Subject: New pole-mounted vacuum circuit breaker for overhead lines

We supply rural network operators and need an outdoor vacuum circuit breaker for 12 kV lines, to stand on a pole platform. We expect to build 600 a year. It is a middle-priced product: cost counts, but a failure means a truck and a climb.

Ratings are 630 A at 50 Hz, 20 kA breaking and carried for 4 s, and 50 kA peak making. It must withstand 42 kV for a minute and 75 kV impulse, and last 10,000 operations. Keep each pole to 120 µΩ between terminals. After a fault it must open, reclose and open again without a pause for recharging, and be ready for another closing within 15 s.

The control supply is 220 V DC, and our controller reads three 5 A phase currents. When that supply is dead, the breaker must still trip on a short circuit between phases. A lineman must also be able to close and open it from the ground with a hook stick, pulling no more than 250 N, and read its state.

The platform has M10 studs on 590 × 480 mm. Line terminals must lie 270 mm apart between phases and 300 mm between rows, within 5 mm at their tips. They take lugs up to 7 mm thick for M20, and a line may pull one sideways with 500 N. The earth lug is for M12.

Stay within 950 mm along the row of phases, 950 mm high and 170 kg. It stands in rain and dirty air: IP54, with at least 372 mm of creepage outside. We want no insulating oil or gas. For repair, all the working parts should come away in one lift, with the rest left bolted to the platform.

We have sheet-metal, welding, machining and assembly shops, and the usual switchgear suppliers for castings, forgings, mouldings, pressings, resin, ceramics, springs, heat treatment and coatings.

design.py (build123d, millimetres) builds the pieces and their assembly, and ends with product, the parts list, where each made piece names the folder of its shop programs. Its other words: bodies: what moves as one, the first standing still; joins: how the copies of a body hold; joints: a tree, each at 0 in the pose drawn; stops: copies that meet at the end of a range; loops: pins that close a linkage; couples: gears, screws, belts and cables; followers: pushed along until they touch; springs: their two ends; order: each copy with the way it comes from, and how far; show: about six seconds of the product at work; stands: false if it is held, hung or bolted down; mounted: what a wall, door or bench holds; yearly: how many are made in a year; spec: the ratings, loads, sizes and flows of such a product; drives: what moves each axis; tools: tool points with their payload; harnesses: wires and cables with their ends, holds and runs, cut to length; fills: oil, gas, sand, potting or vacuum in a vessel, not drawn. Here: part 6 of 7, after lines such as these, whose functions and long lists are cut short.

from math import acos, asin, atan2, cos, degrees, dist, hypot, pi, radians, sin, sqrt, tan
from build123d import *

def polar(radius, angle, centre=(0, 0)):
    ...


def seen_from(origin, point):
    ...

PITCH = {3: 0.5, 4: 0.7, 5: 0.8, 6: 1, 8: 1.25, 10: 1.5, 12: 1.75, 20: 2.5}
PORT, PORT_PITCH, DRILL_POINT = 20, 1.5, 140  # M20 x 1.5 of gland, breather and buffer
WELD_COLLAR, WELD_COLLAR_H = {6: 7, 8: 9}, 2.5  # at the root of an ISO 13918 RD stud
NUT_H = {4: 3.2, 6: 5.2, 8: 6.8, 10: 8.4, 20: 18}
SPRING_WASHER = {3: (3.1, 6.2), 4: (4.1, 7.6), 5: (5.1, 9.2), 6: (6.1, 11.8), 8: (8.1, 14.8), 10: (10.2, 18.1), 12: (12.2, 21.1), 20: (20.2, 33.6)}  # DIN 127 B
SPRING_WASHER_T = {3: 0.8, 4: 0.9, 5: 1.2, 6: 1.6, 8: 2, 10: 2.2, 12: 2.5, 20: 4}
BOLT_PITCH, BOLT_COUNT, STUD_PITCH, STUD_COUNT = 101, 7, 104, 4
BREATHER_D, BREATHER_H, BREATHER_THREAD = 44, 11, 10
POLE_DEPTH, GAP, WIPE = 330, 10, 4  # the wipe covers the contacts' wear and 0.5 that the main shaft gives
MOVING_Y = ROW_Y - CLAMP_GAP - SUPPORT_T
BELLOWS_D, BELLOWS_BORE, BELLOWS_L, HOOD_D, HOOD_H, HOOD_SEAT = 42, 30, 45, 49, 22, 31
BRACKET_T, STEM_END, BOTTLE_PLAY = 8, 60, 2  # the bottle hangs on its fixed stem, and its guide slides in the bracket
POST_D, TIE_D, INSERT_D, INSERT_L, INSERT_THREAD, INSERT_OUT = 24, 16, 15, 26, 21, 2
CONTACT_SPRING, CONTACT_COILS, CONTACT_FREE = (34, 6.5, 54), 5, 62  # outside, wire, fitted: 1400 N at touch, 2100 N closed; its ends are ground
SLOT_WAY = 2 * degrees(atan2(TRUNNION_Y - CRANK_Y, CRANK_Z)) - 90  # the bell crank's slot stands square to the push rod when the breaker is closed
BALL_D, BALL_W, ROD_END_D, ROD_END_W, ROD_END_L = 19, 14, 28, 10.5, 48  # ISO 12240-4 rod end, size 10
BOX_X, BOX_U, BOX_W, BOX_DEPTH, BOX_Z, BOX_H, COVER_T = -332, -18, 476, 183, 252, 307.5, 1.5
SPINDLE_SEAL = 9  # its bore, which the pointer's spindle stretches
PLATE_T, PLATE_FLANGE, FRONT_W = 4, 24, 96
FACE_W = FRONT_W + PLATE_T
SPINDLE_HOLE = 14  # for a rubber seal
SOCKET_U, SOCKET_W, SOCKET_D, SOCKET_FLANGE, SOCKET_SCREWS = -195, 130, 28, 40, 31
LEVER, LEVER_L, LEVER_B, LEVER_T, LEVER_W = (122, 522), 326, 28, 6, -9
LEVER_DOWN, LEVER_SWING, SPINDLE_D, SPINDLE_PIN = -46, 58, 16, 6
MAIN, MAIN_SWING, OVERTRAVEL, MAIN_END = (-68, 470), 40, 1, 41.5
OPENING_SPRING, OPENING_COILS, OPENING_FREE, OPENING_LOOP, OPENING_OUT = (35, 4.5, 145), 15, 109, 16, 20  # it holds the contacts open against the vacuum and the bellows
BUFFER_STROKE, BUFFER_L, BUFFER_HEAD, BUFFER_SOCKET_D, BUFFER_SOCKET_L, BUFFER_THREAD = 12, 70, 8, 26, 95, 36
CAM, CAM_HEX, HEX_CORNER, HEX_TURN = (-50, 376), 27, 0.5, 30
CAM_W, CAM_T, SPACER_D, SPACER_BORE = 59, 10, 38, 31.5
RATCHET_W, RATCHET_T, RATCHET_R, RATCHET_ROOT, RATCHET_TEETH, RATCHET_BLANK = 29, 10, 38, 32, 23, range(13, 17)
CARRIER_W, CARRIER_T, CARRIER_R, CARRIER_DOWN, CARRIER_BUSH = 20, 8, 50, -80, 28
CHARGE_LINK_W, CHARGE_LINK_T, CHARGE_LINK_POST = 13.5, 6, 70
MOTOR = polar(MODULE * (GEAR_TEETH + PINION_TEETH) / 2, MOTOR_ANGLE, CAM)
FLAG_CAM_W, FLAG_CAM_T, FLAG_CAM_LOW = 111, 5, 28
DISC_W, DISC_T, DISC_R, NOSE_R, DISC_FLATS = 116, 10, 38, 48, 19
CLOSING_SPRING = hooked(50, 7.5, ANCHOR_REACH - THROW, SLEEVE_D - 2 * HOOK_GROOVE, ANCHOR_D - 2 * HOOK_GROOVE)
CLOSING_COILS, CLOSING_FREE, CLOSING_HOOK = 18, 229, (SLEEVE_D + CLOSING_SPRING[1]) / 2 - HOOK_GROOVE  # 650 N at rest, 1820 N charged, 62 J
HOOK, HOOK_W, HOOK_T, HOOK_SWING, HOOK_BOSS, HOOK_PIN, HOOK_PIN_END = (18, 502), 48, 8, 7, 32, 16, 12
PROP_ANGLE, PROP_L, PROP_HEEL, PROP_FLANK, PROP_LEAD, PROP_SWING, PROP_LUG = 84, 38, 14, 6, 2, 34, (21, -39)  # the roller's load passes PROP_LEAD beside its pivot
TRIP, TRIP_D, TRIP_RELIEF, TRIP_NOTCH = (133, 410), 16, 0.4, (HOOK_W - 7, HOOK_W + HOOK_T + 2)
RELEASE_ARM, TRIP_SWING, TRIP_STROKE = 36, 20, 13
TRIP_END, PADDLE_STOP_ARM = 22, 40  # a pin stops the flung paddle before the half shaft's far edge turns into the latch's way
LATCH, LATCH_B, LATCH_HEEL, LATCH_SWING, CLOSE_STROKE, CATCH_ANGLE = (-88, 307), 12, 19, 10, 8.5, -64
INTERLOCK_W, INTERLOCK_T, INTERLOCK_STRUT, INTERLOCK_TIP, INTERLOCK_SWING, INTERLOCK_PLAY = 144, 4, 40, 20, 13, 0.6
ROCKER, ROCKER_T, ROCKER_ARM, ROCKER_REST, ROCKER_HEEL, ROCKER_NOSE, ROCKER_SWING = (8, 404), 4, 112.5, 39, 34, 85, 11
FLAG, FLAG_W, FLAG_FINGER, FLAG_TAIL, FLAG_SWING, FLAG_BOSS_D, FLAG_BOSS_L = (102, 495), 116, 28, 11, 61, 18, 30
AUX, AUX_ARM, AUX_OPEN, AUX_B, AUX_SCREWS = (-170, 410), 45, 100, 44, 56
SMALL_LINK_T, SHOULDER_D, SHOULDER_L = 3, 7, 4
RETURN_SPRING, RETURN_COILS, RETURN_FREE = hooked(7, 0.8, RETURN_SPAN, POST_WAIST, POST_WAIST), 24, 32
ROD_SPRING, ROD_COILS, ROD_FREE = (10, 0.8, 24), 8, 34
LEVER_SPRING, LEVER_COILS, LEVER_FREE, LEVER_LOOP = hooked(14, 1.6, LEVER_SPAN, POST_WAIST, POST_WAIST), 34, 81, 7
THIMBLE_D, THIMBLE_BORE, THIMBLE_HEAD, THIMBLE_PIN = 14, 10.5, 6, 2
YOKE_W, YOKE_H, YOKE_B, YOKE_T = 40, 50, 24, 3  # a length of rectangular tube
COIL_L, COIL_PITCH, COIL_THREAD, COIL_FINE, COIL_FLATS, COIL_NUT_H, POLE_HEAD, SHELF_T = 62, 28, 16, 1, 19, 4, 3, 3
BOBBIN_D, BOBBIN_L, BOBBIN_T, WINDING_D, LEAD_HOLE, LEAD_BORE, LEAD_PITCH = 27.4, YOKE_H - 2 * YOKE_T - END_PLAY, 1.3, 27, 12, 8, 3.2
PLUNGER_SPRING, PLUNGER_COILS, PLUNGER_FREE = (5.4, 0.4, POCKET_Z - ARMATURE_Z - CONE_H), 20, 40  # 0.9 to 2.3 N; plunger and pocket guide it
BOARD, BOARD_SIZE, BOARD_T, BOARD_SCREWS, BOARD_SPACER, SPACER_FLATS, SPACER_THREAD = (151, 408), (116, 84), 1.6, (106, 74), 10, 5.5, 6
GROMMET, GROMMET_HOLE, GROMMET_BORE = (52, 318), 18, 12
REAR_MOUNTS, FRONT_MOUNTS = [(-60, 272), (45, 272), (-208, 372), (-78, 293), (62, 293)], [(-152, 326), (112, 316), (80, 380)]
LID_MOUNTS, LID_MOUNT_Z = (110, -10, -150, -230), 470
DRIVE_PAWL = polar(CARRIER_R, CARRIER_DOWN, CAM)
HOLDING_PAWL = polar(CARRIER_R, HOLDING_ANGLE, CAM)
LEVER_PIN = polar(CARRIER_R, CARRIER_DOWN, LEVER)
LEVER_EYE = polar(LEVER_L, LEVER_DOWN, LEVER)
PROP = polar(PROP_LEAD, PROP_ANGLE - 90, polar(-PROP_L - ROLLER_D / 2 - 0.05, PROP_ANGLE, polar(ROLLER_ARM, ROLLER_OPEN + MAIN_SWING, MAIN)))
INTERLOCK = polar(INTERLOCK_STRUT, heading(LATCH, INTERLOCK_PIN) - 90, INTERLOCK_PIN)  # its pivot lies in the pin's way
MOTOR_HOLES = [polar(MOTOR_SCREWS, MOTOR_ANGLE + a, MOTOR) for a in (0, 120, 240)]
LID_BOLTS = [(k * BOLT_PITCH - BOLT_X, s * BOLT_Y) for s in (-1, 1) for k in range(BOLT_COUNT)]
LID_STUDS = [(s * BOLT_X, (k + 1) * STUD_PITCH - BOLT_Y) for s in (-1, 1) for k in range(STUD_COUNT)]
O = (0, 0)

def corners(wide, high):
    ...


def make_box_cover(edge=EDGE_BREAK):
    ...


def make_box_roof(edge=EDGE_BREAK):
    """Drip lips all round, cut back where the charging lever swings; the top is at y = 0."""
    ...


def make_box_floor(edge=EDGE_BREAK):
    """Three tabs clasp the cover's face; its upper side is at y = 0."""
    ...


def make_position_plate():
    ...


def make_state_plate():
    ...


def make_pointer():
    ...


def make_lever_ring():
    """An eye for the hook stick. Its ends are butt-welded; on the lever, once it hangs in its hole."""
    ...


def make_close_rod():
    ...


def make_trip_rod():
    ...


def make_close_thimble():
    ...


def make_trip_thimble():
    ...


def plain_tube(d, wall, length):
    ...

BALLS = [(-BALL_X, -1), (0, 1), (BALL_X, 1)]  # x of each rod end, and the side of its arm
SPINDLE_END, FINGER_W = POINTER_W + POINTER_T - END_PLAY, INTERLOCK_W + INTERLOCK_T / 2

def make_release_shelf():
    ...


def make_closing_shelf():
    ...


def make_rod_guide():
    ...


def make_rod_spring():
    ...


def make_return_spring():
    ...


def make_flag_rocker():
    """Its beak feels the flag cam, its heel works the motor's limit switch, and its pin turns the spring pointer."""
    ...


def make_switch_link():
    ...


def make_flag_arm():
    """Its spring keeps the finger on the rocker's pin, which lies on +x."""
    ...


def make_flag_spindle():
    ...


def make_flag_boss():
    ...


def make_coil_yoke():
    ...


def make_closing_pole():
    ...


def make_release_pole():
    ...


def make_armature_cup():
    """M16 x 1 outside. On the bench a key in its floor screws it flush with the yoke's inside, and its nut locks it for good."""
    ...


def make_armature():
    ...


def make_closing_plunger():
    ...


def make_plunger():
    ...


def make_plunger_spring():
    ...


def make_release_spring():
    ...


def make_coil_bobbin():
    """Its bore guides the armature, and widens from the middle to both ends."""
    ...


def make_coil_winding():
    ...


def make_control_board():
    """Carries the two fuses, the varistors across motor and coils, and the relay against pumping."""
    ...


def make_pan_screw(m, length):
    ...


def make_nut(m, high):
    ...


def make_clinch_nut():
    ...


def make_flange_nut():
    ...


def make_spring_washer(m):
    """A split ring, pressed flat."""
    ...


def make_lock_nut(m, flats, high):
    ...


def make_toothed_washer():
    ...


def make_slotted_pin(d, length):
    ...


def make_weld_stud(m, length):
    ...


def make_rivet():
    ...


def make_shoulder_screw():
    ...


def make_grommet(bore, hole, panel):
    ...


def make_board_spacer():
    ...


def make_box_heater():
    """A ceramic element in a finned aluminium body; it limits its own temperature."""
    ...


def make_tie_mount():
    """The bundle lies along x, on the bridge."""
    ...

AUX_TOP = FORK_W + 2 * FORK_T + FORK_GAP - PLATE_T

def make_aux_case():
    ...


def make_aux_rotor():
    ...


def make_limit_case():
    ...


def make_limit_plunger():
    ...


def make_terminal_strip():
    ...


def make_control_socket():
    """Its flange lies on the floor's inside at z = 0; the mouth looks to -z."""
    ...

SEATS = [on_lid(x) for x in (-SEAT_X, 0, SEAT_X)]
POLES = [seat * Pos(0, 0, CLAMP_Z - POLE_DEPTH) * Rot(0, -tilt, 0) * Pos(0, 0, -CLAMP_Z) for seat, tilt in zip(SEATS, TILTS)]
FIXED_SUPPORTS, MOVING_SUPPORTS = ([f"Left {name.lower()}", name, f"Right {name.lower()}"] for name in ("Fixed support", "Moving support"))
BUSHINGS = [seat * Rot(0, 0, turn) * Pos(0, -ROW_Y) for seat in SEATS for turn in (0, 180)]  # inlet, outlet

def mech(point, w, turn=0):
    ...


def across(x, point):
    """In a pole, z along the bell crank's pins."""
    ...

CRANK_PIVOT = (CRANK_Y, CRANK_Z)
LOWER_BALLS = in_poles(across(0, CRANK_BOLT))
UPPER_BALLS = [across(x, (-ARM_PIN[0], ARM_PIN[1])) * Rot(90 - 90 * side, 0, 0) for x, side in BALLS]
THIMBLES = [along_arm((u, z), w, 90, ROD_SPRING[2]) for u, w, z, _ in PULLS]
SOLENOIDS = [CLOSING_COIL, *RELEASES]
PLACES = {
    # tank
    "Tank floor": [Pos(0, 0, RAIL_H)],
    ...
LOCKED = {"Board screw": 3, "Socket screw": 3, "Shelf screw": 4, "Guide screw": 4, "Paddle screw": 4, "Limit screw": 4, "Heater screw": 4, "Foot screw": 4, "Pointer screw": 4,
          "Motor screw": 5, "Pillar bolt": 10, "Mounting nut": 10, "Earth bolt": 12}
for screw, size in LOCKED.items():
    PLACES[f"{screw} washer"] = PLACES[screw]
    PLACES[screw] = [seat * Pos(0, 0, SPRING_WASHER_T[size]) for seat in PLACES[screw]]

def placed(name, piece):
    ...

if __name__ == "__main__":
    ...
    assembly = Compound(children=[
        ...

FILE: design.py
        *placed("Return spring", make_return_spring()),  # Return spring
        *placed("Release shelf", make_release_shelf()),  # Release shelf
        *placed("Closing shelf", make_closing_shelf()),  # Closing shelf
        *placed("Shelf screw", make_pan_screw(4, 10)),  # Shelf screw
        *placed("Shelf screw washer", make_spring_washer(4)),  # Shelf screw washer
        *placed("Clinch nut", make_clinch_nut()),  # Clinch nut
        *placed("Coil yoke", make_coil_yoke()),  # Coil yoke
        *placed("Closing pole", make_closing_pole()),  # Closing pole
        *placed("Release pole", make_release_pole()),  # Release pole
        *placed("Armature cup", make_armature_cup()),  # Armature cup
        *placed("Cup nut", make_lock_nut(COIL_THREAD, COIL_FLATS, COIL_NUT_H)),  # Cup nut
        *placed("Armature", make_armature()),  # Armature
        *placed("Closing plunger", make_closing_plunger()),  # Closing plunger
        *placed("Plunger", make_plunger()),  # Plunger
        *placed("Plunger spring", make_plunger_spring()),  # Plunger spring
        *placed("Release spring", make_release_spring()),  # Release spring
        *placed("Coil bobbin", make_coil_bobbin()),  # Coil bobbin
        *placed("Closing coil", make_coil_winding()),  # Closing coil
        *placed("Trip coil", make_coil_winding()),  # Trip coil
        *placed("Overcurrent coil", make_coil_winding()),  # Overcurrent coil
        *placed("Lead grommet", make_grommet(LEAD_BORE, LEAD_HOLE, YOKE_T)),  # Lead grommet
        *placed("Close ring", make_lever_ring()),  # Close ring
        *placed("Trip ring", make_lever_ring()),  # Trip ring
        *placed("Close rod", make_close_rod()),  # Close rod
        *placed("Trip rod", make_trip_rod()),  # Trip rod
        *placed("Rod guide", make_rod_guide()),  # Rod guide
        *placed("Guide screw", make_pan_screw(4, 10)),  # Guide screw
        *placed("Guide screw washer", make_spring_washer(4)),  # Guide screw washer
        *placed("Rod spring", make_rod_spring()),  # Rod spring
        *placed("Close thimble", make_close_thimble()),  # Close thimble
        *placed("Trip thimble", make_trip_thimble()),  # Trip thimble
        *placed("Thimble pin", make_slotted_pin(THIMBLE_PIN, THIMBLE_D)),  # Thimble pin
        *placed("Rod nut", make_flange_nut()),  # Rod nut
        *placed("Flag rocker", make_flag_rocker()),  # Flag rocker
        *placed("Flag arm", make_flag_arm()),  # Flag arm
        *placed("Flag spindle", make_flag_spindle()),  # Flag spindle
        *placed("Flag boss", make_flag_boss()),  # Flag boss
        *placed("Switch link", make_switch_link()),  # Switch link
        *placed("Shoulder screw", make_shoulder_screw()),  # Shoulder screw
        *placed("Auxiliary switch", make_aux_case()),  # Auxiliary switch
        *placed("Auxiliary rotor", make_aux_rotor()),  # Auxiliary rotor
        *placed("Limit switch", make_limit_case()),  # Limit switch
        *placed("Limit plunger", make_limit_plunger()),  # Limit plunger
        *placed("Limit screw", make_pan_screw(4, 25)),  # Limit screw
        *placed("Limit screw washer", make_spring_washer(4)),  # Limit screw washer
        *placed("Control board", make_control_board()),  # Control board
        *placed("Board spacer", make_board_spacer()),  # Board spacer
        *placed("Board screw", make_pan_screw(3, 6)),  # Board screw
        *placed("Board screw washer", make_spring_washer(3)),  # Board screw washer
        *placed("Box heater", make_box_heater()),  # Box heater
        *placed("Heater screw", make_pan_screw(4, 8)),  # Heater screw
        *placed("Heater screw washer", make_spring_washer(4)),  # Heater screw washer
        *placed("Terminal strip", make_terminal_strip()),  # Terminal strip
        *placed("Foot screw", make_pan_screw(4, 10)),  # Foot screw
        *placed("Foot screw washer", make_spring_washer(4)),  # Foot screw washer
        *placed("Earth lock washer", make_toothed_washer()),  # Earth lock washer
        *placed("Earth screw", make_pan_screw(4, 6)),  # Earth screw
        *placed("Earth stud", make_weld_stud(4, 8)),  # Earth stud
        *placed("Earth nut", make_nut(4, NUT_H[4])),  # Earth nut
        *placed("Grommet", make_grommet(GROMMET_BORE, GROMMET_HOLE, PLATE_T)),  # Grommet
        *placed("Tie mount", make_tie_mount()),  # Tie mount
        *placed("Box cover", make_box_cover()),  # Box cover
        *placed("Spindle seal", make_grommet(SPINDLE_SEAL, SPINDLE_HOLE, COVER_T)),  # Spindle seal
        *placed("Box roof", make_box_roof()),  # Box roof
        *placed("Roof stud", make_weld_stud(6, 12)),  # Roof stud
        *placed("Roof washer", make_spring_washer(6)),  # Roof washer
        *placed("Roof nut", make_nut(6, NUT_H[6])),  # Roof nut
        *placed("Box floor", make_box_floor()),  # Box floor
        *placed("Cover screw", make_pan_screw(4, 8)),  # Cover screw
        *placed("Cover screw washer", make_toothed_washer()),  # Cover screw washer
        *placed("Position plate", make_position_plate()),  # Position plate
        *placed("Charged plate", make_state_plate()),  # Charged plate
        *placed("Discharged plate", make_state_plate()),  # Discharged plate
        *placed("Plate rivet", make_rivet()),  # Plate rivet
        *placed("Pointer", make_pointer()),  # Pointer
        *placed("Pointer washer", plain_tube(12, 3.85, 1)),  # Pointer washer
        *placed("Pointer screw", make_pan_screw(4, 10)),  # Pointer screw
        *placed("Pointer screw washer", make_spring_washer(4)),  # Pointer screw washer
        *placed("Control socket", make_control_socket()),  # Control socket
        *placed("Socket screw", make_pan_screw(3, 6)),  # Socket screw
        *placed("Socket screw washer", make_spring_washer(3)),  # Socket screw washer
    ])


# ================================================================ product
def every(*names):
    return [f"{name}-{k + 1}" for name in names for k in range(len(PLACES[name]))]


def some(name, *numbers):
    return [f"{name}-{n}" for n in numbers]


def share(name, k, among=3):
    """The copies that belong to pole k (or to bushing k among six)."""
    each = len(PLACES[name]) // among
    return every(name)[k * each:(k + 1) * each]


def place_of(copy):
    name, _, number = copy.rpartition("-")
    return PLACES[name][int(number) - 1]


def at(place, z=0):
    return [round(v, 3) for v in (place * Pos(0, 0, z)).position]


def way(place, direction=(0, 0, 1)):
    return [round(v, 6) for v in (place * Pos(*direction)).position - place.position]


def made(material, finish, *names, **more):
    return {name: {"folder": name.lower().replace(" ", "_"), "material": material, "finish": finish, **more} for name in names}


def bought(kind, *names, **more):
    return {name: {"bought": kind, **more} for name in names}


def thread(d, pitch, start, end, male=True, point=O):
    return {"male": male, "d": d, "pitch": pitch, "from": [*point, start], "to": [*point, end]}


STAINLESS, POLISHED, YELLOW_ZINC = "stainless steel 304", "polished stainless steel", "#b5a642 zinc steel"
A2 = {"finish": "stainless steel"}
SPRING_STEEL = {"material": "spring steel", "finish": "blackened steel"}
STAINLESS_SPRING = {"material": "stainless spring steel 301", **A2}
EPDM = {"material": "rubber EPDM", "finish": "black rubber"}
MOTOR_KIND = "worm gear motor with brake 220 V DC 70 W, 10 N m at 30 rpm, freewheeling output"
ROD_END_KIND = "rod end bearing ISO 12240-4 size 10, male M10"


def spring_washers(m, *names):
    kind = "spring lock washer DIN 127 B {:g} x {:g} x {:g}".format(*SPRING_WASHER[m], SPRING_WASHER_T[m])
    return bought(kind, *names, *[f"{screw} washer" for screw, size in LOCKED.items() if size == m], **STAINLESS_SPRING)


PIECES = {
    **made(STAINLESS, POLISHED, "Tank floor", "Tank side", "Tank end", "Tank flange", "Sling lug", "Nameplate holder", "Earth boss", "Lid flange", "Lid top", "Lid front", "Lid back",
           "Bushing seat", "Eye boss", "Vent boss", "Box cover", "Box roof", "Box floor"),
    **made(STAINLESS, "stainless steel", "Base rail", "Gusset", "Standoff", "Cable tube", "Lid bearing housing", "Drive bearing housing", "Spring lug", "Buffer socket", "End cup", "Arc shield",
           "End shield", "Bellows shield", "Eye pad", "Close rod", "Trip rod"),
    **made(STAINLESS, "stainless steel", "Lever ring", "Close ring", "Trip ring", folder="lever_ring"),
    **made("stainless steel 316L", "stainless steel", "Bellows"),
    **made("aluminium 5052-H32", "black paint", "Nameplate"),
    **made("aluminium 5052-H32", "#e0384c paint", "Earth tag"),

    **made("aluminium 5052-H32", "#10b394 paint", "Position plate"),
    **made("aluminium 5052-H32", "#f0603c paint", "Charged plate", folder="state_plate"),
    **made("aluminium 5052-H32", "#10b394 paint", "Discharged plate", folder="state_plate"),
    **made("steel DC01", "#f5ac18 paint", "Pointer"),
    **made("SMC", "#d8d5c8 plastic", "Phase trough"),
    **made("copper ETP", "silver", "Conductor rod", "Stem clamp"),
    **made("laminated busbar copper", "copper", "Flexible link"),
    **made("copper OFHC", "copper", "Fixed stem", "Moving stem", "Shield ring"),
    **made("copper-chromium contact", "copper", "Contact", "Fixed contact"),
    **made("ceramic Al2O3", "white ceramic", "Envelope"),
    **made("PA6", "black plastic", "Stem guide"),
    **made("cast epoxy", "#7a2e1e plastic", "Bushing core", "CT casting", "Insulating post", "Pull rod"),
    **made("silicone HTV", "#cf4535 rubber", "Bushing sheds"),
    **made("aluminium A356", "aluminium", "Bushing flange"),
    **made("rubber EPDM", "black rubber", "Lid gasket"),
    **made("silicone HTV", "#ee2a20 rubber", "Red cap", folder="terminal_cap"),
    **made("silicone HTV", "#0a9552 rubber", "Green cap", folder="terminal_cap"),
    **made("silicone HTV", "#fbdc20 rubber", "Yellow cap", folder="terminal_cap"),
    **made("grain-oriented electrical steel", "dark grey steel", "CT core"),
    **made("copper winding", "copper", "CT winding", "Overcurrent coil"),
    **made("copper winding", "copper", "Closing coil", "Trip coil", folder="shunt_coil"),
    **made("PA6-GF30 V0", "black plastic", "Coil bobbin"),
    **made("FR4", "green plastic", "Control board"),
    **made("brass CC754S", "silver", *FIXED_SUPPORTS, *MOVING_SUPPORTS, "Rod clamp"),
    **made("brass C360", "brass", "Tie pillar", "Plunger", "Closing plunger"),
    **made("aluminium 6061-T6", "aluminium", "Pole bracket"),
    **made("structural steel S355", YELLOW_ZINC, "Back plate", "Front plate", "Pawl stud", "Latch stud", "Lever stop"),
    **made("mild steel S235", YELLOW_ZINC, "Bearing housing", "Cam bearing housing", "Rocker stud", "Interlock stud", "Flag boss", "Frame pillar", "Release shelf", "Closing shelf", "Rod guide", "Coil yoke"),
    **made("steel C45", YELLOW_ZINC, "Anchor pillar"),
    **made("structural steel S355", "zinc steel", "Shaft arm", "Crank hub", "Crank plate", "Pawl carrier", "Charging link", "Lever arm", "Lever spindle", "Charging lever", "Trip paddle"),
    **made("mild steel S235", "zinc steel", "Switch link", "Flag arm", "Flag spindle", "Position spindle", "Interlock lever", "Cam spacer", "Gear spacer", "Gear ring"),
    **made("free-cutting steel 11SMnPb30", "zinc steel", "Spring seat", "Spring plate", "Closing pole", "Release pole", "Armature cup", "Close thimble", "Trip thimble",
           "Latch spacer", "Prop pin"),
    **made("free-cutting steel 11SMnPb30", "dark grey paint", "Armature"),
    **made("steel C45", "zinc steel", "Push rod", "Spring pin", "Carrier pin", "Arm pin", "Flag cam", "Flag rocker", "Hook sleeve", "Crank collar"),
    **made("steel C45", "blackened steel", "Cam shaft", "Gear wheel", "Pinion"),
    **made("alloy steel 42CrMo4", "blackened steel", "Ratchet wheel", "Closing cam", "Spring crank", "Crank pin", "Pawl", "Trip latch", "Trip shaft", "Closing latch", "Roller pin",
           "Crank pivot", "Bell crank", "Trunnion", "Latch pin", "Latch prop", "Latch roller"),
    **made("alloy steel 42CrMo4", "zinc steel", "Main shaft", "Bumper post"),
    **made("bearing steel 100Cr6", "steel", "Roller"),
    **made("spring steel", "zinc steel", "Contact spring", "Opening spring", "Closing spring", "Lever spring", "Return spring", "Rod spring", "Plunger spring", "Release spring"),
    **bought("RIVET 3x2", "Nameplate rivet", "Plate rivet", finish="aluminium"),
    **bought("ISO4017 M8x25", "Flange bolt", "Link bolt", **A2),
    **bought("ISO4017 M8x30", "Lid bolt", **A2),
    **bought("ISO7380 M8x40", "Rod clamp bolt"),
    **bought("ISO4017 M10x16", "Standoff bolt"),
    **bought("ISO4017 M10x20", "Pillar bolt"),
    **bought("ISO4017 M10x35", "Crank bolt"),
    **bought("ISO4017 M10x40", "Arm bolt"),
    **bought("ISO7380 M10x40", "Post bolt"),
    **bought("ISO4017 M12x20", "Cam shaft bolt"),
    **bought("ISO4017 M12x25", "Earth bolt", **A2),
    **bought("ISO4017 M12x35", "Stem bolt"),
    **bought("ISO4762 M5x12", "Motor screw"),
    **bought("ISO4762 M8x35", "Stem clamp screw"),
    **bought("ISO7045 M3x6", "Socket screw", "Board screw", **A2),
    **bought("ISO7045 M4x6", "Earth screw"),
    **bought("toothed lock washer DIN 6797 A 4.3", "Earth lock washer", "Cover screw washer", **STAINLESS_SPRING),
    **bought("ISO7045 M4x8", "Cover screw", "Heater screw", **A2),
    **bought("ISO7045 M4x10", "Pointer screw", "Paddle screw", "Shelf screw", "Guide screw", "Foot screw", **A2),
    **bought("ISO7045 M4x25", "Limit screw"),
    **bought("CLINCH M4", "Clinch nut"),
    **bought("ROD M10x40", "Mounting stud"),
    **bought("ISO4032 M4", "Earth nut", **A2),
    **bought("ISO4032 M6", "Roof nut", **A2),
    **bought("ISO4032 M8", "Lid nut", **A2),
    **bought("ISO4032 M10", "Mounting nut"),
    **bought("ISO4035 M10", "Wipe nut", "Push rod nut", "Rod end nut", "Arm nut", "Spring pin nut"),
    **bought("DIN1587 M10", "Dome nut"),
    **bought("ISO7040 M6", "Trough nut"),
    **bought("ISO7040 M8", "CT nut"),
    **bought("ISO7040 M20", "Anchor nut"),
    **bought("all-metal self-locking thin nut M10, 16 x 6", "Crank nut", material="steel C45", finish="zinc steel", threads=[thread(10, PITCH[10], 0, 6, male=False)]),
    **bought("ISO4035 M20", "Terminal nut", finish="brass"),
    **bought("ISO7089 M6", "Trough washer"),
    **bought("ISO7089 M8", "Lid bolt washer", "Lid nut washer", "Flange washer", "CT washer", **A2),
    **bought("ISO7089 M10", "Mounting washer", "Crank washer", "Arm washer"),
    **bought("ISO7089 M12", "Earth washer", **A2),
    **bought("ISO7089 M20", "Anchor nut washer"),
    **bought("ISO7089 M20", "Terminal washer", finish="brass"),
    **spring_washers(3), **spring_washers(4), **spring_washers(5), **spring_washers(6, "Roof washer"), **spring_washers(8, "Lid spring washer", "Flange spring washer"),
    **spring_washers(10, "Standoff washer"), **spring_washers(12), **spring_washers(20, "Terminal spring washer"),
    **bought("serrated conical safety washer 10.5 x 16 x 1.5", "Post washer", **SPRING_STEEL),
    **bought("conical spring washer DIN 6796 8.4 x 18 x 2", "Rod clamp washer", "Link washer", "Stem clamp washer", **SPRING_STEEL),
    **bought("conical spring washer DIN 6796 13 x 29 x 3", "Stem washer", "Cam shaft bolt washer", **SPRING_STEEL),
    **bought("spacer ring 10 x 16 x 3", "Gasket stop", material=STAINLESS, **A2),
    **bought("lock nut M20 x 1.5, 24 x 6", "Buffer nut", material="steel C45", finish="blackened steel", threads=[thread(PORT, PORT_PITCH, 0, 6, male=False)]),
    **bought("large washer ISO 7093 4.3 x 12 x 1", "Pointer washer", material=STAINLESS, **A2),
    **bought("large washer ISO 7093 6.4 x 18 x 1.6", "Prop washer", material=STAINLESS, **A2),
    **bought("slotted spring pin ISO 8752 2 x 14", "Thimble pin", **SPRING_STEEL),
    **bought("slotted spring pin ISO 8752 4 x 24", "Pinion pin", **SPRING_STEEL),
    **bought("slotted spring pin ISO 8752 6 x 32", "Spindle pin", **SPRING_STEEL),
    **bought("slotted spring pin ISO 8752 8 x 40", "Hub pin", **SPRING_STEEL),
    **bought("slotted spring pin ISO 8752 8 x 45", "Cross pin", **SPRING_STEEL),
    **bought("grooved pin ISO 8741 6 x 30", "Stop pin", material="steel C45", finish="zinc steel"),
    **bought("grooved pin ISO 8741 6 x 14", "Paddle stop", material="steel C45", finish="zinc steel"),
    **bought("grooved pin ISO 8741 6 x 35", "Interlock pin", material="steel C45", finish="zinc steel"),
    **bought("grooved pin ISO 8741 6 x 45", "Interlock finger", material="steel C45", finish="zinc steel"),
    **bought("grooved pin ISO 8741 10 x 32", "Crank stop", material="steel C45", finish="zinc steel"),
    **bought("ISO2338 4x10", "Latch roller pin"),
    **bought("DIN6799 5", "Prop clip"),
    **bought("DIN6799 8", "Pivot clip"),
    **bought("DIN6799 9", "Sleeve clip"),
    **bought("circlip DIN 471 30 x 1.5", "Circlip", flexible=True, **SPRING_STEEL),
    **bought("circlip DIN 472 47 x 1.75", "Bore circlip", flexible=True, **SPRING_STEEL),
    **bought("circlip DIN 472 55 x 2", "Drive bore circlip", flexible=True, **SPRING_STEEL),
    **bought("BEARING 6005", "Bearing outer ring", "Bearing inner ring"),
    **bought("BEARING 6006", "Drive bearing outer ring", "Drive bearing inner ring"),
    **bought("drawn cup needle bearing HK1210, 12 x 16 x 10", "Needle bearing", grams=5, finish="steel"),
    **bought("cable gland M20 x 1.5 for 6 to 12 mm, with O-ring", "Cable gland", material="PA6", finish="black plastic", threads=[thread(20, 1.5, 0, -8)]),
    **bought("grommet 12 x 18 x 4", "Grommet", **EPDM),
    **bought("grommet 8 x 12 x 3", "Lead grommet", **EPDM),
    **bought("sealing grommet 9 x 14 x 1.5", "Spindle seal", **EPDM),
    **bought("self-adhesive closed-cell EPDM foam ring 28 x 40 x 17", "Foam ring", material="foam", finish="black rubber"),
    **bought("hollow polyurethane rubber spring 32 x 10 x 16, 90 Shore A", "Bumper", material="rubber", finish="#b8301c rubber"),
    **bought("self-adhesive cable tie mount 19 x 19", "Tie mount", material="PA6", finish="white plastic"),
    **bought("radial shaft seal 25 x 42 x 7", "Shaft seal", material="rubber NBR", finish="black rubber", grams=10),
    **bought("ORING 69x5.3", "Bushing O-ring", **EPDM),
    **bought("weld stud ISO 13918 M4 x 8", "Earth stud", material=STAINLESS, threads=[thread(4, 0.7, 0, -8)], **A2),
    **bought("weld stud ISO 13918 RD M6 x 12", "Roof stud", material=STAINLESS, threads=[thread(6, 1, -WELD_COLLAR_H, -12)], **A2),
    **bought("weld stud ISO 13918 RD M6 x 16", "Trough stud", material=STAINLESS, threads=[thread(6, 1, -WELD_COLLAR_H, -16)], **A2),
    **bought("weld stud ISO 13918 RD M8 x 35", "CT stud", material=STAINLESS, threads=[thread(8, 1.25, -WELD_COLLAR_H, -35)], **A2),
    **bought("weld stud ISO 13918 RD M8 x 25", "Lid stud", material=STAINLESS, threads=[thread(8, 1.25, -WELD_COLLAR_H, -25)], **A2),
    **bought("lifting eye bolt M10, 230 kg", "Lifting eye", material=STAINLESS, finish=POLISHED, threads=[thread(10, 1.5, 0, -15)]),
    **bought("membrane breather with pressure relief M20 x 1.5, with O-ring", "Breather", grams=60, threads=[thread(PORT, PORT_PITCH, 0, -BREATHER_THREAD)], **A2),
    **bought("blind threaded insert M10, 15 x 26", "Post insert", "Pull rod insert", material="brass C360", finish="brass", threads=[thread(10, 1.5, 0, INSERT_THREAD, male=False)]),
    **bought("getter ring 56 x 46 on a stainless carrier", "Getter", material=STAINLESS, **A2),
    **bought("flanged bronze bush 16 x 20 x 22", "Spindle bush", material="sintered bronze", finish="bronze"),
    **bought("flanged bronze bush 10 x 14 x 6", "Trip bush", material="sintered bronze", finish="bronze"),
    **bought("wrapped bronze bush 25 x 28 x 10", "Carrier bush", material="phosphor bronze", finish="bronze"),
    **bought("grooved pin with neck DIN 1469 5 x 16", "Short post", material="steel C45", finish="zinc steel"),
    **bought("grooved pin with neck DIN 1469 5 x 25", "Carrier post", material="steel C45", finish="zinc steel"),
    **bought("grooved pin with neck DIN 1469 5 x 30", "Lever post", material="steel C45", finish="zinc steel"),
    **bought("grooved pin with neck DIN 1469 5 x 40", "Long post", material="steel C45", finish="zinc steel"),
    **bought("grooved pin with neck DIN 1469 5 x 45", "Pawl post", material="steel C45", finish="zinc steel"),
    **bought("shoulder screw DIN 923 M5 x 4, with locking patch", "Shoulder screw", material="steel C45", finish="zinc steel", threads=[thread(5, 0.8, 0, -6)]),
    **bought("self-locking flange nut DIN 6927 M5", "Rod nut", material="steel C45", finish="zinc steel", threads=[thread(5, 0.8, 0, 6, male=False)]),
    **bought(ROD_END_KIND, "Rod end", grams=48, finish="zinc steel", threads=[{"male": True, "d": 10, "pitch": 1.5, "from": [20, 0, 0], "to": [ROD_END_L, 0, 0]}]),
    **bought(ROD_END_KIND, "Rod end ball", grams=17, finish="steel"),
    **bought("oil buffer M20 x 1.5, stroke 12, 30 J", "Buffer body", grams=120, finish="blackened steel", threads=[thread(20, 1.5, 0, -BUFFER_L)]),
    **bought("oil buffer M20 x 1.5, stroke 12, 30 J", "Buffer plunger", grams=22, finish="steel"),
    **bought(MOTOR_KIND, "Motor case", grams=1350, finish="dark grey paint", threads=[thread(5, 0.8, 0, 10, male=False, point=seen_from(MOTOR, p)) for p in MOTOR_HOLES]),
    **bought(MOTOR_KIND, "Motor shaft", grams=55, finish="steel"),
    **bought("lock nut M16 x 1, 19 x 4", "Cup nut", material="steel C45", finish="zinc steel", threads=[thread(COIL_THREAD, COIL_FINE, 0, COIL_NUT_H, male=False)]),
    **bought("hexagon spacer M3 x 10, male and female", "Board spacer", material="brass C360", finish="brass",
             threads=[thread(3, PITCH[3], 0, -SPACER_THREAD), thread(3, PITCH[3], BOARD_SPACER, BOARD_SPACER - SPACER_THREAD, male=False)]),
    **bought("self-limiting PTC enclosure heater 220 V 20 W", "Box heater", grams=70, finish="aluminium"),
    **bought("rotary auxiliary switch 1 NC + 3 NO, 220 V 10 A", "Auxiliary switch", grams=190, finish="grey plastic"),
    **bought("rotary auxiliary switch 1 NC + 3 NO, 220 V 10 A", "Auxiliary rotor", grams=50, finish="zinc steel", threads=[thread(5, 0.8, 0, -5, male=False, point=(AUX_ARM, 0))]),
    **bought("limit switch 1 NC + 2 NO, 220 V 5 A", "Limit switch", grams=35, finish="black plastic"),
    **bought("limit switch 1 NC + 2 NO, 220 V 5 A", "Limit plunger", grams=2, finish="red plastic"),
    **bought("barrier terminal strip 8-way, 600 V 15 A, with a 3-way jumper bar", "Terminal strip", grams=40, finish="black plastic"),
    **bought("circular flange socket 14-pin, 250 V 10 A, IP67, whose four current transformer contacts short themselves when unplugged", "Control socket", grams=60, finish="aluminium",
             threads=[thread(3, 0.5, 0, 4, male=False, point=p) for p in corners(SOCKET_SCREWS, SOCKET_SCREWS)]),
}

PHASES = "CBA"  # red, green, yellow from the mechanism's end
COILS = {"closing coil": "Closing coil-1", "overcurrent C": "Overcurrent coil-1", "overcurrent A": "Overcurrent coil-2", "trip coil": "Trip coil-1"}
UP, DOWN, FRONT, BACK, OUT, IN = [0, 0, 1], [0, 0, -1], [0, -1, 0], [0, 1, 0], [-1, 0, 0], [1, 0, 0]  # OUT: toward the box's face; a hinge about it turns anticlockwise

BODIES = {
    "frame": ["Tank floor-1"],
    "main shaft": every("Main shaft", "Shaft arm", "Cross pin", "Hub pin", "Spring pin", "Spring pin nut", "Crank hub", "Crank plate", "Roller", "Roller pin", "Arm bolt", "Arm washer", "Arm nut", "Position spindle", "Interlock finger")
    + some("Bearing inner ring", 1, 3) + every("Drive bearing inner ring", "Circlip") + some("Rod end ball", 2, 4, 6) + ["Shoulder screw-1", "Pointer-1", "Pointer washer-1", "Pointer screw washer-1", "Pointer screw-1"],
    "cam shaft": every("Cam shaft", "Ratchet wheel", "Cam spacer", "Closing cam", "Gear spacer", "Gear wheel", "Gear ring", "Flag cam", "Spring crank", "Crank pin", "Hook sleeve", "Sleeve clip")
    + every("Needle bearing", "Crank collar", "Cam shaft bolt washer", "Cam shaft bolt") + some("Bearing inner ring", 2, 4),
    "motor": every("Motor shaft", "Pinion", "Pinion pin"),
    "charging lever": every("Charging lever", "Lever spindle", "Lever arm", "Spindle pin", "Arm pin"),
    "lever ring": every("Lever ring"),
    "charging link": ["Charging link-1", "Short post-10"],
    "pawl carrier": every("Pawl carrier", "Carrier bush", "Carrier pin", "Carrier post") + ["Pivot clip-1"],
    "drive pawl": ["Pawl-1", "Short post-1"],
    "holding pawl": ["Pawl-2", "Short post-2"],
    "trip latch": ["Trip latch-1", "Short post-3", "Short post-12"],
    "latch prop": every("Latch prop", "Prop pin", "Prop washer", "Prop clip") + ["Short post-11"],
    "trip shaft": every("Trip shaft", "Trip paddle", "Paddle screw washer", "Paddle screw"),
    "closing latch": ["Closing latch-1", "Short post-5", "Interlock pin-1", "Latch roller-1", "Latch roller pin-1"],
    "interlock": ["Interlock lever-1", "Short post-9"],
    "close ring": ["Close ring-1", "Close rod-1", "Close thimble-1", "Thimble pin-1", "Rod nut-1"],
    "trip ring": ["Trip ring-1", "Trip rod-1", "Trip thimble-1", "Thimble pin-2", "Rod nut-2"],
    "flag rocker": ["Flag rocker-1", "Short post-6", "Short post-8"],
    "spring flag": ["Flag spindle-1", "Flag arm-1", "Short post-7", "Pivot clip-5", "Pointer-2", "Pointer washer-2", "Pointer screw washer-2", "Pointer screw-2"],
    "limit switch": ["Limit plunger-1"],
    "switch link": ["Switch link-1"],
    "auxiliary switch": ["Auxiliary rotor-1", "Shoulder screw-2"],
    "buffer": ["Buffer plunger-1"],
}


def joint(name, kind, place, axis, limits=None, on="frame", **more):
    """Each joint has the name of the body that it moves."""
    return {"name": name, "type": kind, "on": on, "moves": name, "at": at(place), "axis": axis, **({"range": list(limits)} if limits else {}), **more}


def follower(name, sense, *between):
    return {"joint": name, "between": list(between), "toward": sense}


def spring(copy, length, first, second, start=0):
    return {"copy": copy, "from": [first, at(place_of(copy), start)], "to": [second, at(place_of(copy), length)]}


# Pawls, closing latch, interlock, rocker, flag and trunnions are held between their springs or links and what works them; their ranges are the working travel and a little more
JOINTS = [
    joint("cam shaft", "hinge", mech(CAM, CAM_W), IN, after={"close ring": CLOSE_STROKE, "main shaft": MAIN_END}),  # it is the cam that lifts the main shaft
    joint("motor", "hinge", mech(MOTOR, FACE_W + 10), OUT),
    joint("main shaft", "hinge", mech(MAIN, BOX_X), OUT, (0, MAIN_END)),
    joint("charging lever", "hinge", mech(LEVER, PLATE_T), OUT, (0, LEVER_SWING), holds_by="posed"),  # its spring raises it to the stop
    joint("lever ring", "hinge", mech(LEVER_EYE, LEVER_W + LEVER_T / 2), OUT, on="charging lever", slack=True),
    joint("charging link", "hinge", mech(LEVER_PIN, CHARGE_LINK_W + CHARGE_LINK_T / 2), OUT, on="charging lever"),
    joint("pawl carrier", "hinge", mech(CAM, CARRIER_W + CARRIER_T / 2), OUT),
    joint("drive pawl", "hinge", mech(DRIVE_PAWL, RATCHET_W + RATCHET_T / 2), OUT, (0, 18), on="pawl carrier"),
    joint("holding pawl", "hinge", mech(HOLDING_PAWL, RATCHET_W + RATCHET_T / 2), OUT, (0, 18)),
    joint("trip latch", "hinge", mech(HOOK, HOOK_W + HOOK_T / 2), OUT, (0, HOOK_SWING), after={"trip ring": TRIP_STROKE, "trip shaft": TRIP_SWING}),
    joint("latch prop", "hinge", mech(PROP, HOOK_W + HOOK_T / 2), IN, (0, PROP_SWING), on="trip latch"),
    joint("trip shaft", "hinge", mech(TRIP, HOOK_W), OUT, (0, TRIP_END)),
    joint("closing latch", "hinge", mech(LATCH, DISC_W + DISC_T / 2), IN, (0, LATCH_SWING + 1)),
    joint("interlock", "hinge", mech(INTERLOCK, FINGER_W), IN, (0, INTERLOCK_SWING + 2)),
    joint("close ring", "slide", THIMBLES[0], DOWN, (0, CLOSE_STROKE)),
    joint("trip ring", "slide", THIMBLES[1], DOWN, (0, TRIP_STROKE)),
    joint("flag rocker", "hinge", mech(ROCKER, FLAG_CAM_W + ROCKER_T / 2), OUT, (0, ROCKER_SWING)),
    joint("spring flag", "hinge", mech(FLAG, FRONT_W), IN, (0, FLAG_SWING)),
    joint("limit switch", "slide", place_of("Limit plunger-1"), FRONT, (0, 7)),
    joint("switch link", "hinge", place_of("Switch link-1"), OUT, on="main shaft"),
    joint("auxiliary switch", "hinge", mech(AUX, AUX_TOP / 2), OUT),
    joint("buffer", "slide", place_of("Buffer plunger-1"), FRONT, (0, BUFFER_STROKE)),
]
LOOPS = [
    {"between": ["charging link", "pawl carrier"], "at": at(place_of("Charging link-1"), CHARGE_LINK_T / 2), "axis": OUT},
    {"between": ["switch link", "auxiliary switch"], "at": at(place_of("Shoulder screw-2"), SHOULDER_L / 2), "axis": OUT},
]
FOLLOWERS = [
    {"joint": "main shaft", "between": ["Roller-1", "Closing cam-1"], "pushed": True},  # it stays only while the prop holds it, and its springs open it
    follower("latch prop", -1, "Latch prop-1", "Roller-1"),
    follower("trip shaft", -1, "Trip paddle-1", "Rod nut-2", *every("Plunger")),
    follower("closing latch", -1, "Closing latch-1", "Rod nut-1", "Closing plunger-1"),
    follower("interlock", 1, "Interlock lever-1", "Interlock finger-1", "Interlock pin-1"),
    follower("drive pawl", -1, "Pawl-1", "Ratchet wheel-1"),
    follower("holding pawl", -1, "Pawl-2", "Ratchet wheel-1"),
    follower("flag rocker", 1, "Flag rocker-1", "Flag cam-1"),
    follower("spring flag", 1, "Flag arm-1", "Short post-8"),
    follower("limit switch", -1, "Limit plunger-1", "Flag rocker-1"),
    follower("buffer", 1, "Buffer plunger-1", "Shaft arm-5"),
]
STOPS = [
    {"joint": "main shaft", "at": 0, "between": ["Shaft arm-5", "Buffer plunger-1"]},
    {"joint": "main shaft", "at": MAIN_END, "between": ["Crank plate-2", "Crank stop-1"]},
    {"joint": "trip shaft", "at": 0, "between": ["Trip paddle-1", "Stop pin-2"]},
    {"joint": "trip shaft", "at": TRIP_END, "between": ["Trip paddle-1", "Paddle stop-1"]},
    *[{"joint": name, "at": end, "between": pair} for name, far, pair in (
        ("trip latch", HOOK_SWING, ["Trip latch-1", "Bumper-1"]), ("latch prop", PROP_SWING, ["Latch prop-1", "Trip latch-1"]),
        ("charging lever", LEVER_SWING, ["Charging lever-1", "Lever stop-1"]),
        ("close ring", CLOSE_STROKE, ["Close thimble-1", "Rod guide-1"]), ("trip ring", TRIP_STROKE, ["Trip thimble-1", "Rod guide-2"])) for end in (0, far)],
]
SPRINGS = [
    spring("Closing spring-1", CLOSING_SPRING[2], "cam shaft", "frame", CLOSING_HOOK),
    spring("Opening spring-1", OPENING_SPRING[2], "main shaft", "frame"),
    spring("Lever spring-1", LEVER_SPRING[2], "frame", "charging link"),
    spring("Rod spring-1", ROD_SPRING[2], "frame", "close ring"),
    spring("Rod spring-2", ROD_SPRING[2], "frame", "trip ring"),
    spring("Return spring-1", RETURN_SPRING[2], "pawl carrier", "drive pawl"),
    spring("Return spring-9", RETURN_SPRING[2], "trip latch", "latch prop"),
    *[spring(copy, RETURN_SPRING[2], "frame", body) for copy, body in zip(every("Return spring")[1:], ("holding pawl", "trip latch", "trip shaft", "closing latch", "flag rocker", "spring flag", "interlock"))],
]


def joined(how, base, *others):
    return [[other, base, how] for other in others]


def paired(how, firsts, seconds):
    return [[a, b, how] for a, b in zip(firsts, seconds)]


JOINS = [
    # TIG seams; the studs are arc stud welded
    *joined("weld", "Tank floor-1", *every("Tank side", "Tank end", "Base rail", "Gusset")),
    *joined("weld", "Tank flange-1", *every("Tank side", "Tank end", "Sling lug", "Trough stud")),
    *joined("weld", "Tank side-1", *every("Tank end", "Nameplate holder", "Earth boss")),
    *joined("weld", "Tank side-2", *every("Tank end")),
    *paired("weld", every("Gusset"), some("Base rail", 1, 1, 2, 2)),
    *joined("weld", "Lid flange-1", *every("Lid top", "Lid front", "Lid back", "Lid stud")),
    *joined("weld", "Lid top-1", *every("Lid front", "Lid back", "Bushing seat", "Eye boss", "Eye pad", "Standoff", "Cable tube", "Lid bearing housing", "Drive bearing housing", "CT stud")),
    *paired("weld", every("Eye pad"), every("Eye boss")),
    *joined("weld", "Lid back-1", *every("Vent boss", "Spring lug", "Buffer socket")),
    *joined("weld", "Back plate-1", *every("Cam bearing housing", "Pawl stud", "Frame pillar", "Anchor pillar", "Lever stop")),
    *joined("weld", "Front plate-1", *every("Bearing housing", "Latch stud", "Rocker stud", "Interlock stud", "Flag boss")),
    *joined("weld", "Crank hub-1", *every("Crank plate")),
    *joined("weld", "Box roof-1", *every("Roof stud")),
    *paired("weld", every("Earth stud"), every("Box floor", "Box cover")),
    *paired("weld", every("Charging lever", "Flag arm"), every("Lever spindle", "Flag spindle")),
    *paired("weld", every("Close ring", "Trip ring"), every("Close rod", "Trip rod")),  # each of the three rings is also butt-welded to itself
    *paired("overmould", every("Bushing core"), every("Conductor rod")),
    *paired("overmould", every("Bushing core"), every("Bushing flange")),
    *paired("overmould", every("Bushing sheds"), every("Bushing core")),
    *paired("overmould", 2 * every("CT casting"), every("CT winding", "CT core")),
    *paired("overmould", [copy for copy in every("Insulating post", "Pull rod") for _ in range(2)], every("Post insert", "Pull rod insert")),
    *paired("glue", every("CT winding"), every("CT core")),  # wound on it, and bonded by the casting's resin
    *joined("glue", "Lid top-1", *every("Foam ring")),
    *paired("glue", every("Tie mount"), ["Lid back-1"] * len(LID_MOUNTS) + ["Back plate-1"] * len(REAR_MOUNTS) + ["Front plate-1"] * len(FRONT_MOUNTS)),
    *paired("press", every("Red cap", "Green cap", "Yellow cap"), every("Conductor rod")),
    *paired("press", some("Bearing outer ring", 1, 3, 4) + every("Drive bearing outer ring"), every("Lid bearing housing", "Bearing housing", "Drive bearing housing")),
    *paired("press", some("Bearing inner ring", 2, 3) + every("Drive bearing inner ring"), every("Cam shaft", "Main shaft", "Main shaft")),  # a push fit, size on size
    *paired("press", every("Cross pin", "Hub pin"), every("Shaft arm", "Crank hub")),
    *joined("press", "Main shaft-1", *every("Cross pin", "Hub pin")),
    *joined("press", "Drive bearing housing-1", "Shaft seal-1"),
    *joined("press", "Roller pin-1", *every("Crank plate")),
    *joined("press", "Spindle pin-1", "Lever arm-1", "Lever spindle-1"),
    *paired("press", 2 * every("Thimble pin"), every("Close thimble", "Trip thimble", "Close rod", "Trip rod")),
    *joined("press", "Pinion pin-1", "Pinion-1", "Motor shaft-1"),
    *joined("press", "Back plate-1", "Latch pin-1", "Spindle bush-1", "Trip bush-1", "Pawl post-1", "Lever post-1", "Bumper post-1"),
    *joined("press", "Bumper post-1", "Bumper-1"),
    *joined("press", "Front plate-1", "Spindle bush-2", "Trip bush-2", *every("Long post", "Stop pin", "Paddle stop", "Crank stop")),
    *joined("press", "Pawl carrier-1", "Carrier bush-1", "Carrier pin-1", "Carrier post-1"),
    *paired("press", every("Short post"), every("Pawl", "Trip latch", "Front plate", "Closing latch", "Flag rocker", "Flag arm", "Flag rocker", "Interlock lever",
                                                "Charging link", "Latch prop", "Trip latch")),
    *paired("press", every("Clinch nut"), [copy for copy in every("Release shelf", "Closing shelf", "Rod guide") for _ in range(2)]),
    *joined("press", "Closing latch-1", "Interlock pin-1", "Latch roller pin-1"),
    *joined("press", "Interlock finger-1", "Main shaft-1", "Position spindle-1"),
    *paired("press", every("Crank pin", "Arm pin", "Needle bearing"), every("Spring crank", "Lever arm", "Hook sleeve")),
    *paired("press", every("Crank pivot"), every(*MOVING_SUPPORTS)),
    *paired("clamp", every("Stem clamp"), every("Moving stem")),
]


def put(copies, side=None, travel=60, **more):
    return {"put": [copies] if isinstance(copies, str) else copies, **({"from": side, "travel": travel} if side else {}), **more}


def drive_in(*sets, travel=60):
    """A step for each set of copies that come along their own axis: washers, screws, nuts, pins."""
    return [put(copies, way(place_of(copies[0])), travel) for copies in sets]


def screw_in(*sets, travel=60):
    """The same for screws and nuts that have washers of their own."""
    return drive_in(*[step for copies in sets for step in ([copy.replace("-", " washer-") for copy in copies], copies)], travel=travel)


def lead_in(copies, *moves):
    """The moves are counted from its place outward."""
    return put(copies, path=[list(move) for move in moves])


def between_pillars(pole, *sets):
    """The link's bolts and washers come in from the side."""
    return [lead_in(copies, way(place_of(copies[0]), (0, 0, 27)), way(pole, (0, 0, 8)), way(pole, (80, 0, 0))) for copies in sets]


def group(name, *steps):
    return {"group": name, "steps": list(steps)}


BELOW = (0, 0, -400)
BUSHING_GROUPS, BUSHING_STEPS, POLE_GROUPS, POLE_STEPS, CAP_STEPS = [], [], [], [], []
for k, seat in enumerate(BUSHINGS):
    n, up = k + 1, way(seat)
    nuts, washers = share("Terminal nut", k, 6), share("Terminal washer", k, 6)
    BUSHING_GROUPS += [group(f"bushing {n}", put(f"Conductor rod-{n}"), put(f"Bushing flange-{n}", up, 300), put(f"Bushing core-{n}", FRONT, 100), put(f"Bushing sheds-{n}", in_place="poured"))]
    BUSHING_STEPS += [put(f"Bushing O-ring-{n}", up), put(f"@bushing {n}", up, 620), *drive_in(*[share(f"Flange {name}", k, 6) for name in ("washer", "spring washer", "bolt")], travel=30)]
    CAP_STEPS += drive_in(nuts[:1], washers[:1], washers[1:], [f"Terminal spring washer-{n}"], nuts[1:], [every("Red cap", "Green cap", "Yellow cap")[k]], travel=80)

for k, (phase, pole, (ball_x, side)) in enumerate(zip(PHASES, POLES, BALLS)):
    n = k + 1
    up, down, right, left, along_rods = way(pole), way(pole, DOWN), way(pole, IN), way(pole, OUT), way(SEATS[k], DOWN)
    cups, envelopes, shields, cranks, ends, balls, end_nuts = (share(name, k) for name in ("End cup", "Envelope", "End shield", "Bell crank", "Rod end", "Rod end ball", "Rod end nut"))
    contacts, wipe_nuts = [f"Fixed contact-{n}", f"Contact-{n}"], [f"Wipe nut-{n}", f"Dome nut-{n}"]
    link_bolts, link_washers, post_bolts, post_washers, clamp_bolts, clamp_washers = (
        share(name, k) for name in ("Link bolt", "Link washer", "Post bolt", "Post washer", "Rod clamp bolt", "Rod clamp washer"))
    rod, crank, trunnion, contact = (f"{name} {phase}" for name in ("pull rod", "bell crank", "trunnion", "contact"))
    BODIES |= {
        rod: [f"Pull rod-{n}", *share("Pull rod insert", k), *ends, *end_nuts],
        crank: [*cranks, balls[0], f"Crank bolt-{n}", f"Crank nut-{n}", *share("Crank washer", k)],
        trunnion: [f"Trunnion-{n}", f"Spring seat-{n}"],
        contact: [contacts[1], *wipe_nuts, *link_bolts[:2], *link_washers[:2],
                  *[f"{name}-{n}" for name in ("Moving stem", "Bellows shield", "Stem clamp", "Stem clamp washer", "Stem clamp screw", "Push rod", "Push rod nut", "Spring plate")]],
    }
    JOINTS += [
        joint(rod, "ball", UPPER_BALLS[k], OUT, on="main shaft"),
        joint(crank, "hinge", pole * across(0, CRANK_PIVOT), left),
        joint(trunnion, "slide", place_of(f"Trunnion-{n}"), FRONT, (0, GAP + WIPE + 1)),
        joint(contact, "slide", place_of(f"Stem guide-{n}"), FRONT, (0, GAP)),
    ]
    LOOPS += [
        {"between": [rod, crank], "type": "ball", "at": at(LOWER_BALLS[k]), "axis": left},
        {"between": [crank, trunnion], "type": "slot", "at": at(place_of(f"Trunnion-{n}")), "axis": left, "along": way(pole, (0, *polar(1, SLOT_WAY)))},
    ]
    STOPS += [{"joint": contact, "at": GAP, "between": contacts[::-1]}]
    FOLLOWERS += [follower(contact, 1, wipe_nuts[0], f"Trunnion-{n}")]
    SPRINGS += [spring(f"Contact spring-{n}", CONTACT_SPRING[2], contact, trunnion), spring(f"Bellows-{n}", BELLOWS_L, contact, "frame"),
                spring(f"Flexible link-{n}", MOVING_Y - STEM_END, contact, "frame")]  # the bellows is a seal, and the link a bow of thin leaves that carries the current; they only follow the stroke
    JOINS += [  # brazed shut in one run of the vacuum furnace
        *paired("braze", contacts, [f"Fixed stem-{n}", f"Moving stem-{n}"]), *paired("braze", cups, envelopes), *joined("braze", f"Shield ring-{n}", *envelopes, f"Arc shield-{n}"),
        [f"Fixed stem-{n}", cups[0], "braze"], *paired("weld", shields, cups), [f"Getter-{n}", shields[0], "weld"],
        [f"Bellows shield-{n}", f"Moving stem-{n}", "braze"], [f"Bellows-{n}", cups[1], "braze"], [f"Stem guide-{n}", cups[1], "glue"],
    ]  # the bellows' other end is brazed to its shield, on the moving body
    posts = [f"post {phase}{i + 1}" for i in range(4)]
    POLE_GROUPS += [
        group(f"transformer {phase}", put(f"CT core-{n}"), put(f"CT winding-{n}", in_place="wound"), put(f"CT casting-{n}", along_rods)),
        group(f"fixed end {phase}", put(cups[0]), put(shields[0], BACK), put(f"Getter-{n}", BACK)), group(f"moving end {phase}", put(cups[1]), put(shields[1], FRONT)),
        group(f"interrupter {phase}", put(f"Fixed stem-{n}"), *[put(copy, BACK, 200) for copy in (  # stacked in a jig that centres cups, ring and ceramics from outside
            f"@fixed end {phase}", contacts[0], envelopes[0], f"Shield ring-{n}", f"Arc shield-{n}", contacts[1], f"Moving stem-{n}", f"Bellows shield-{n}", f"Bellows-{n}",
            envelopes[1], f"@moving end {phase}")]),
        *[group(name, put(share("Post insert", 4 * k + i, 12)), put(share("Insulating post", k)[i], up)) for i, name in enumerate(posts)],
        group(rod, put(share("Pull rod insert", k)), put(f"Pull rod-{n}", right), *drive_in(end_nuts[:1], end_nuts[1:]),
              *[put([end, ball], way(place_of(nut))) for end, ball, nut in zip(ends, balls, end_nuts)]),
        group(crank, put(f"Trunnion-{n}"), put(cranks[0], left, 20), put(cranks[1], right, 20), put(every(MOVING_SUPPORTS[k]), BACK, 80), put(f"Crank pivot-{n}", right, 100),
              put(f"@{rod}", up, 80), put(share("Crank washer", k), FRONT, 40), *drive_in([f"Crank bolt-{n}"], [f"Crank nut-{n}"])),
        group(f"pole {phase}", put(every(FIXED_SUPPORTS[k])), put(f"@interrupter {phase}", BACK), *drive_in([f"Stem washer-{n}"], [f"Stem bolt-{n}"]), *[put(f"@{name}", BACK, 230) for name in posts],
              *drive_in(post_washers[:4], post_bolts[:4]), put(f"Stem guide-{n}", BACK, 80), put(f"Pole bracket-{n}", BACK),
              put(f"Stem clamp-{n}", BACK), *drive_in([f"Stem clamp washer-{n}"], [f"Stem clamp screw-{n}"]), put(f"Push rod-{n}", BACK), put(f"Push rod nut-{n}", BACK, 140),
              *drive_in(share("Tie pillar", k)), put(f"Flexible link-{n}", down), *between_pillars(pole, link_washers[:2], link_bolts[:2]),
              *[put(f"{name}-{n}", BACK, 140) for name in ("Spring plate", "Contact spring", "Spring seat")], put(f"@{crank}", BACK, 180),
              *drive_in(post_washers[4:], post_bolts[4:], wipe_nuts[:1], wipe_nuts[1:]), *between_pillars(pole, link_washers[2:], link_bolts[2:])),
    ]
    BUSHING_STEPS += [put(f"@transformer {phase}", along_rods, 300), *drive_in(share("CT washer", k), share("CT nut", k))]
    POLE_STEPS += [put(f"@pole {phase}", along_rods, 330), lead_in(share("Rod clamp", k), (0, 30, 0), (0, 0, 8), (90 * side, 0, 0), BELOW), *drive_in(clamp_washers, clamp_bolts, travel=45),
                   lead_in(f"Arm washer-{n}", (0, -40, 0), (70 * side, 0, 0), BELOW), lead_in(f"Arm bolt-{n}", (-95 * side, 0, 0), BELOW), lead_in(f"Arm nut-{n}", (50 * side, 0, 0), BELOW)]

COIL_GROUPS, COIL_SPRINGS = [], ["Plunger spring-1", *every("Release spring"), "Plunger spring-2"]
for k, ((name, winding), magnet, plunger, reset) in enumerate(zip(COILS.items(), every("Closing pole", "Release pole"), every("Closing plunger", "Plunger"), COIL_SPRINGS)):
    n, stroke = k + 1, TRIP_STROKE if k else CLOSE_STROKE
    BODIES[name] = [f"Armature-{n}", plunger]
    JOINTS += [joint(name, "slide", SOLENOIDS[k], UP, (0, stroke))]
    STOPS += [{"joint": name, "at": 0, "between": [f"Armature-{n}", f"Armature cup-{n}"]}, {"joint": name, "at": stroke, "between": [plunger, magnet]}]
    SPRINGS += [spring(reset, PLUNGER_SPRING[2], name, "frame")]
    JOINS += [[winding, f"Coil bobbin-{n}", "glue"], [plunger, f"Armature-{n}", "glue"]]  # the coil is wound on and varnished, the plunger set with retaining compound
    COIL_GROUPS += [
        group(f"spool {n}", put(f"Coil bobbin-{n}"), put(winding, in_place="wound")),
        group(f"solenoid {n}", put(f"Coil yoke-{n}"), put(f"Lead grommet-{n}", BACK), put(f"@spool {n}", OUT), put(f"Armature cup-{n}", DOWN), put(f"Cup nut-{n}", DOWN),
              *[put(copy, UP, 80) for copy in (*BODIES[name], reset)]),
    ]

NUT_ROWS = [(LID_BOLTS[:BOLT_COUNT], (0, -150, 0)), (LID_BOLTS[BOLT_COUNT:], (0, 150, 0)), (LID_STUDS[:STUD_COUNT], (0, 500, 0)), (LID_STUDS[STUD_COUNT:], (150, 0, 0))]
ORDER = [
    # tank
    put("Tank floor-1"), put(every("Base rail"), DOWN), put(every("Gusset"), DOWN), put(every("Tank end"), UP), put("Tank side-1", FRONT), put("Tank side-2", BACK),
    put("Tank flange-1", UP), put(some("Sling lug", 1, 2), FRONT), put(some("Sling lug", 3, 4), BACK), put(every("Nameplate holder", "Earth boss"), FRONT),
    put(every("Trough stud"), UP), put(every("Phase trough"), UP, 400), *drive_in(every("Trough washer"), every("Trough nut")), put("Lid gasket-1", UP), put(every("Gasket stop"), UP),
    *BUSHING_GROUPS, *POLE_GROUPS, *COIL_GROUPS,
    # sub-assemblies of the mechanism
    group("closing magnet", put("Closing shelf-1"), put(some("Clinch nut", 3, 4), OUT), put("@solenoid 1", DOWN), put("Closing pole-1", UP)),
    group("releases", put("Release shelf-1"), put(some("Clinch nut", 1, 2), OUT, 100), *[put(f"@solenoid {n}", DOWN, 80) for n in (2, 3, 4)], put(every("Release pole"), UP)),
    group("lever", put("Lever ring-1"), put("Charging lever-1", along="Lever ring-1"), put("Lever spindle-1", OUT)),
    group("pawl drive", put(["Pawl carrier-1", "Lever arm-1"]), put("Carrier bush-1", OUT), put("Charging link-1", IN), put(["Carrier pin-1", "Arm pin-1"], IN), put(["Carrier post-1", "Short post-10"], OUT)),
    group("charging shaft", put("Cam shaft-1"), put("@pawl drive", IN), put(["Bearing outer ring-2", "Bearing inner ring-2"], IN)),  # in the bench press, by its inner ring
    group("rear frame", put("Back plate-1"), put(every("Cam bearing housing", "Pawl stud", "Frame pillar", "Anchor pillar"), OUT),
          put("Lever stop-1", IN), put(["Latch pin-1", "Trip bush-1", "Pawl post-1", "Lever post-1", "Bumper post-1"], OUT, 110), put("Bumper-1", OUT, 130),
          put("Spindle bush-1", IN), put(every("Terminal strip") + some("Tie mount", 5, 6, 7, 8, 9), OUT, 170), put("@releases", OUT, 170),
          *screw_in(some("Shelf screw", 1, 2)), put("@charging shaft", OUT, 170), put("@lever", IN, 130), *drive_in(["Spindle pin-1"], travel=36)),
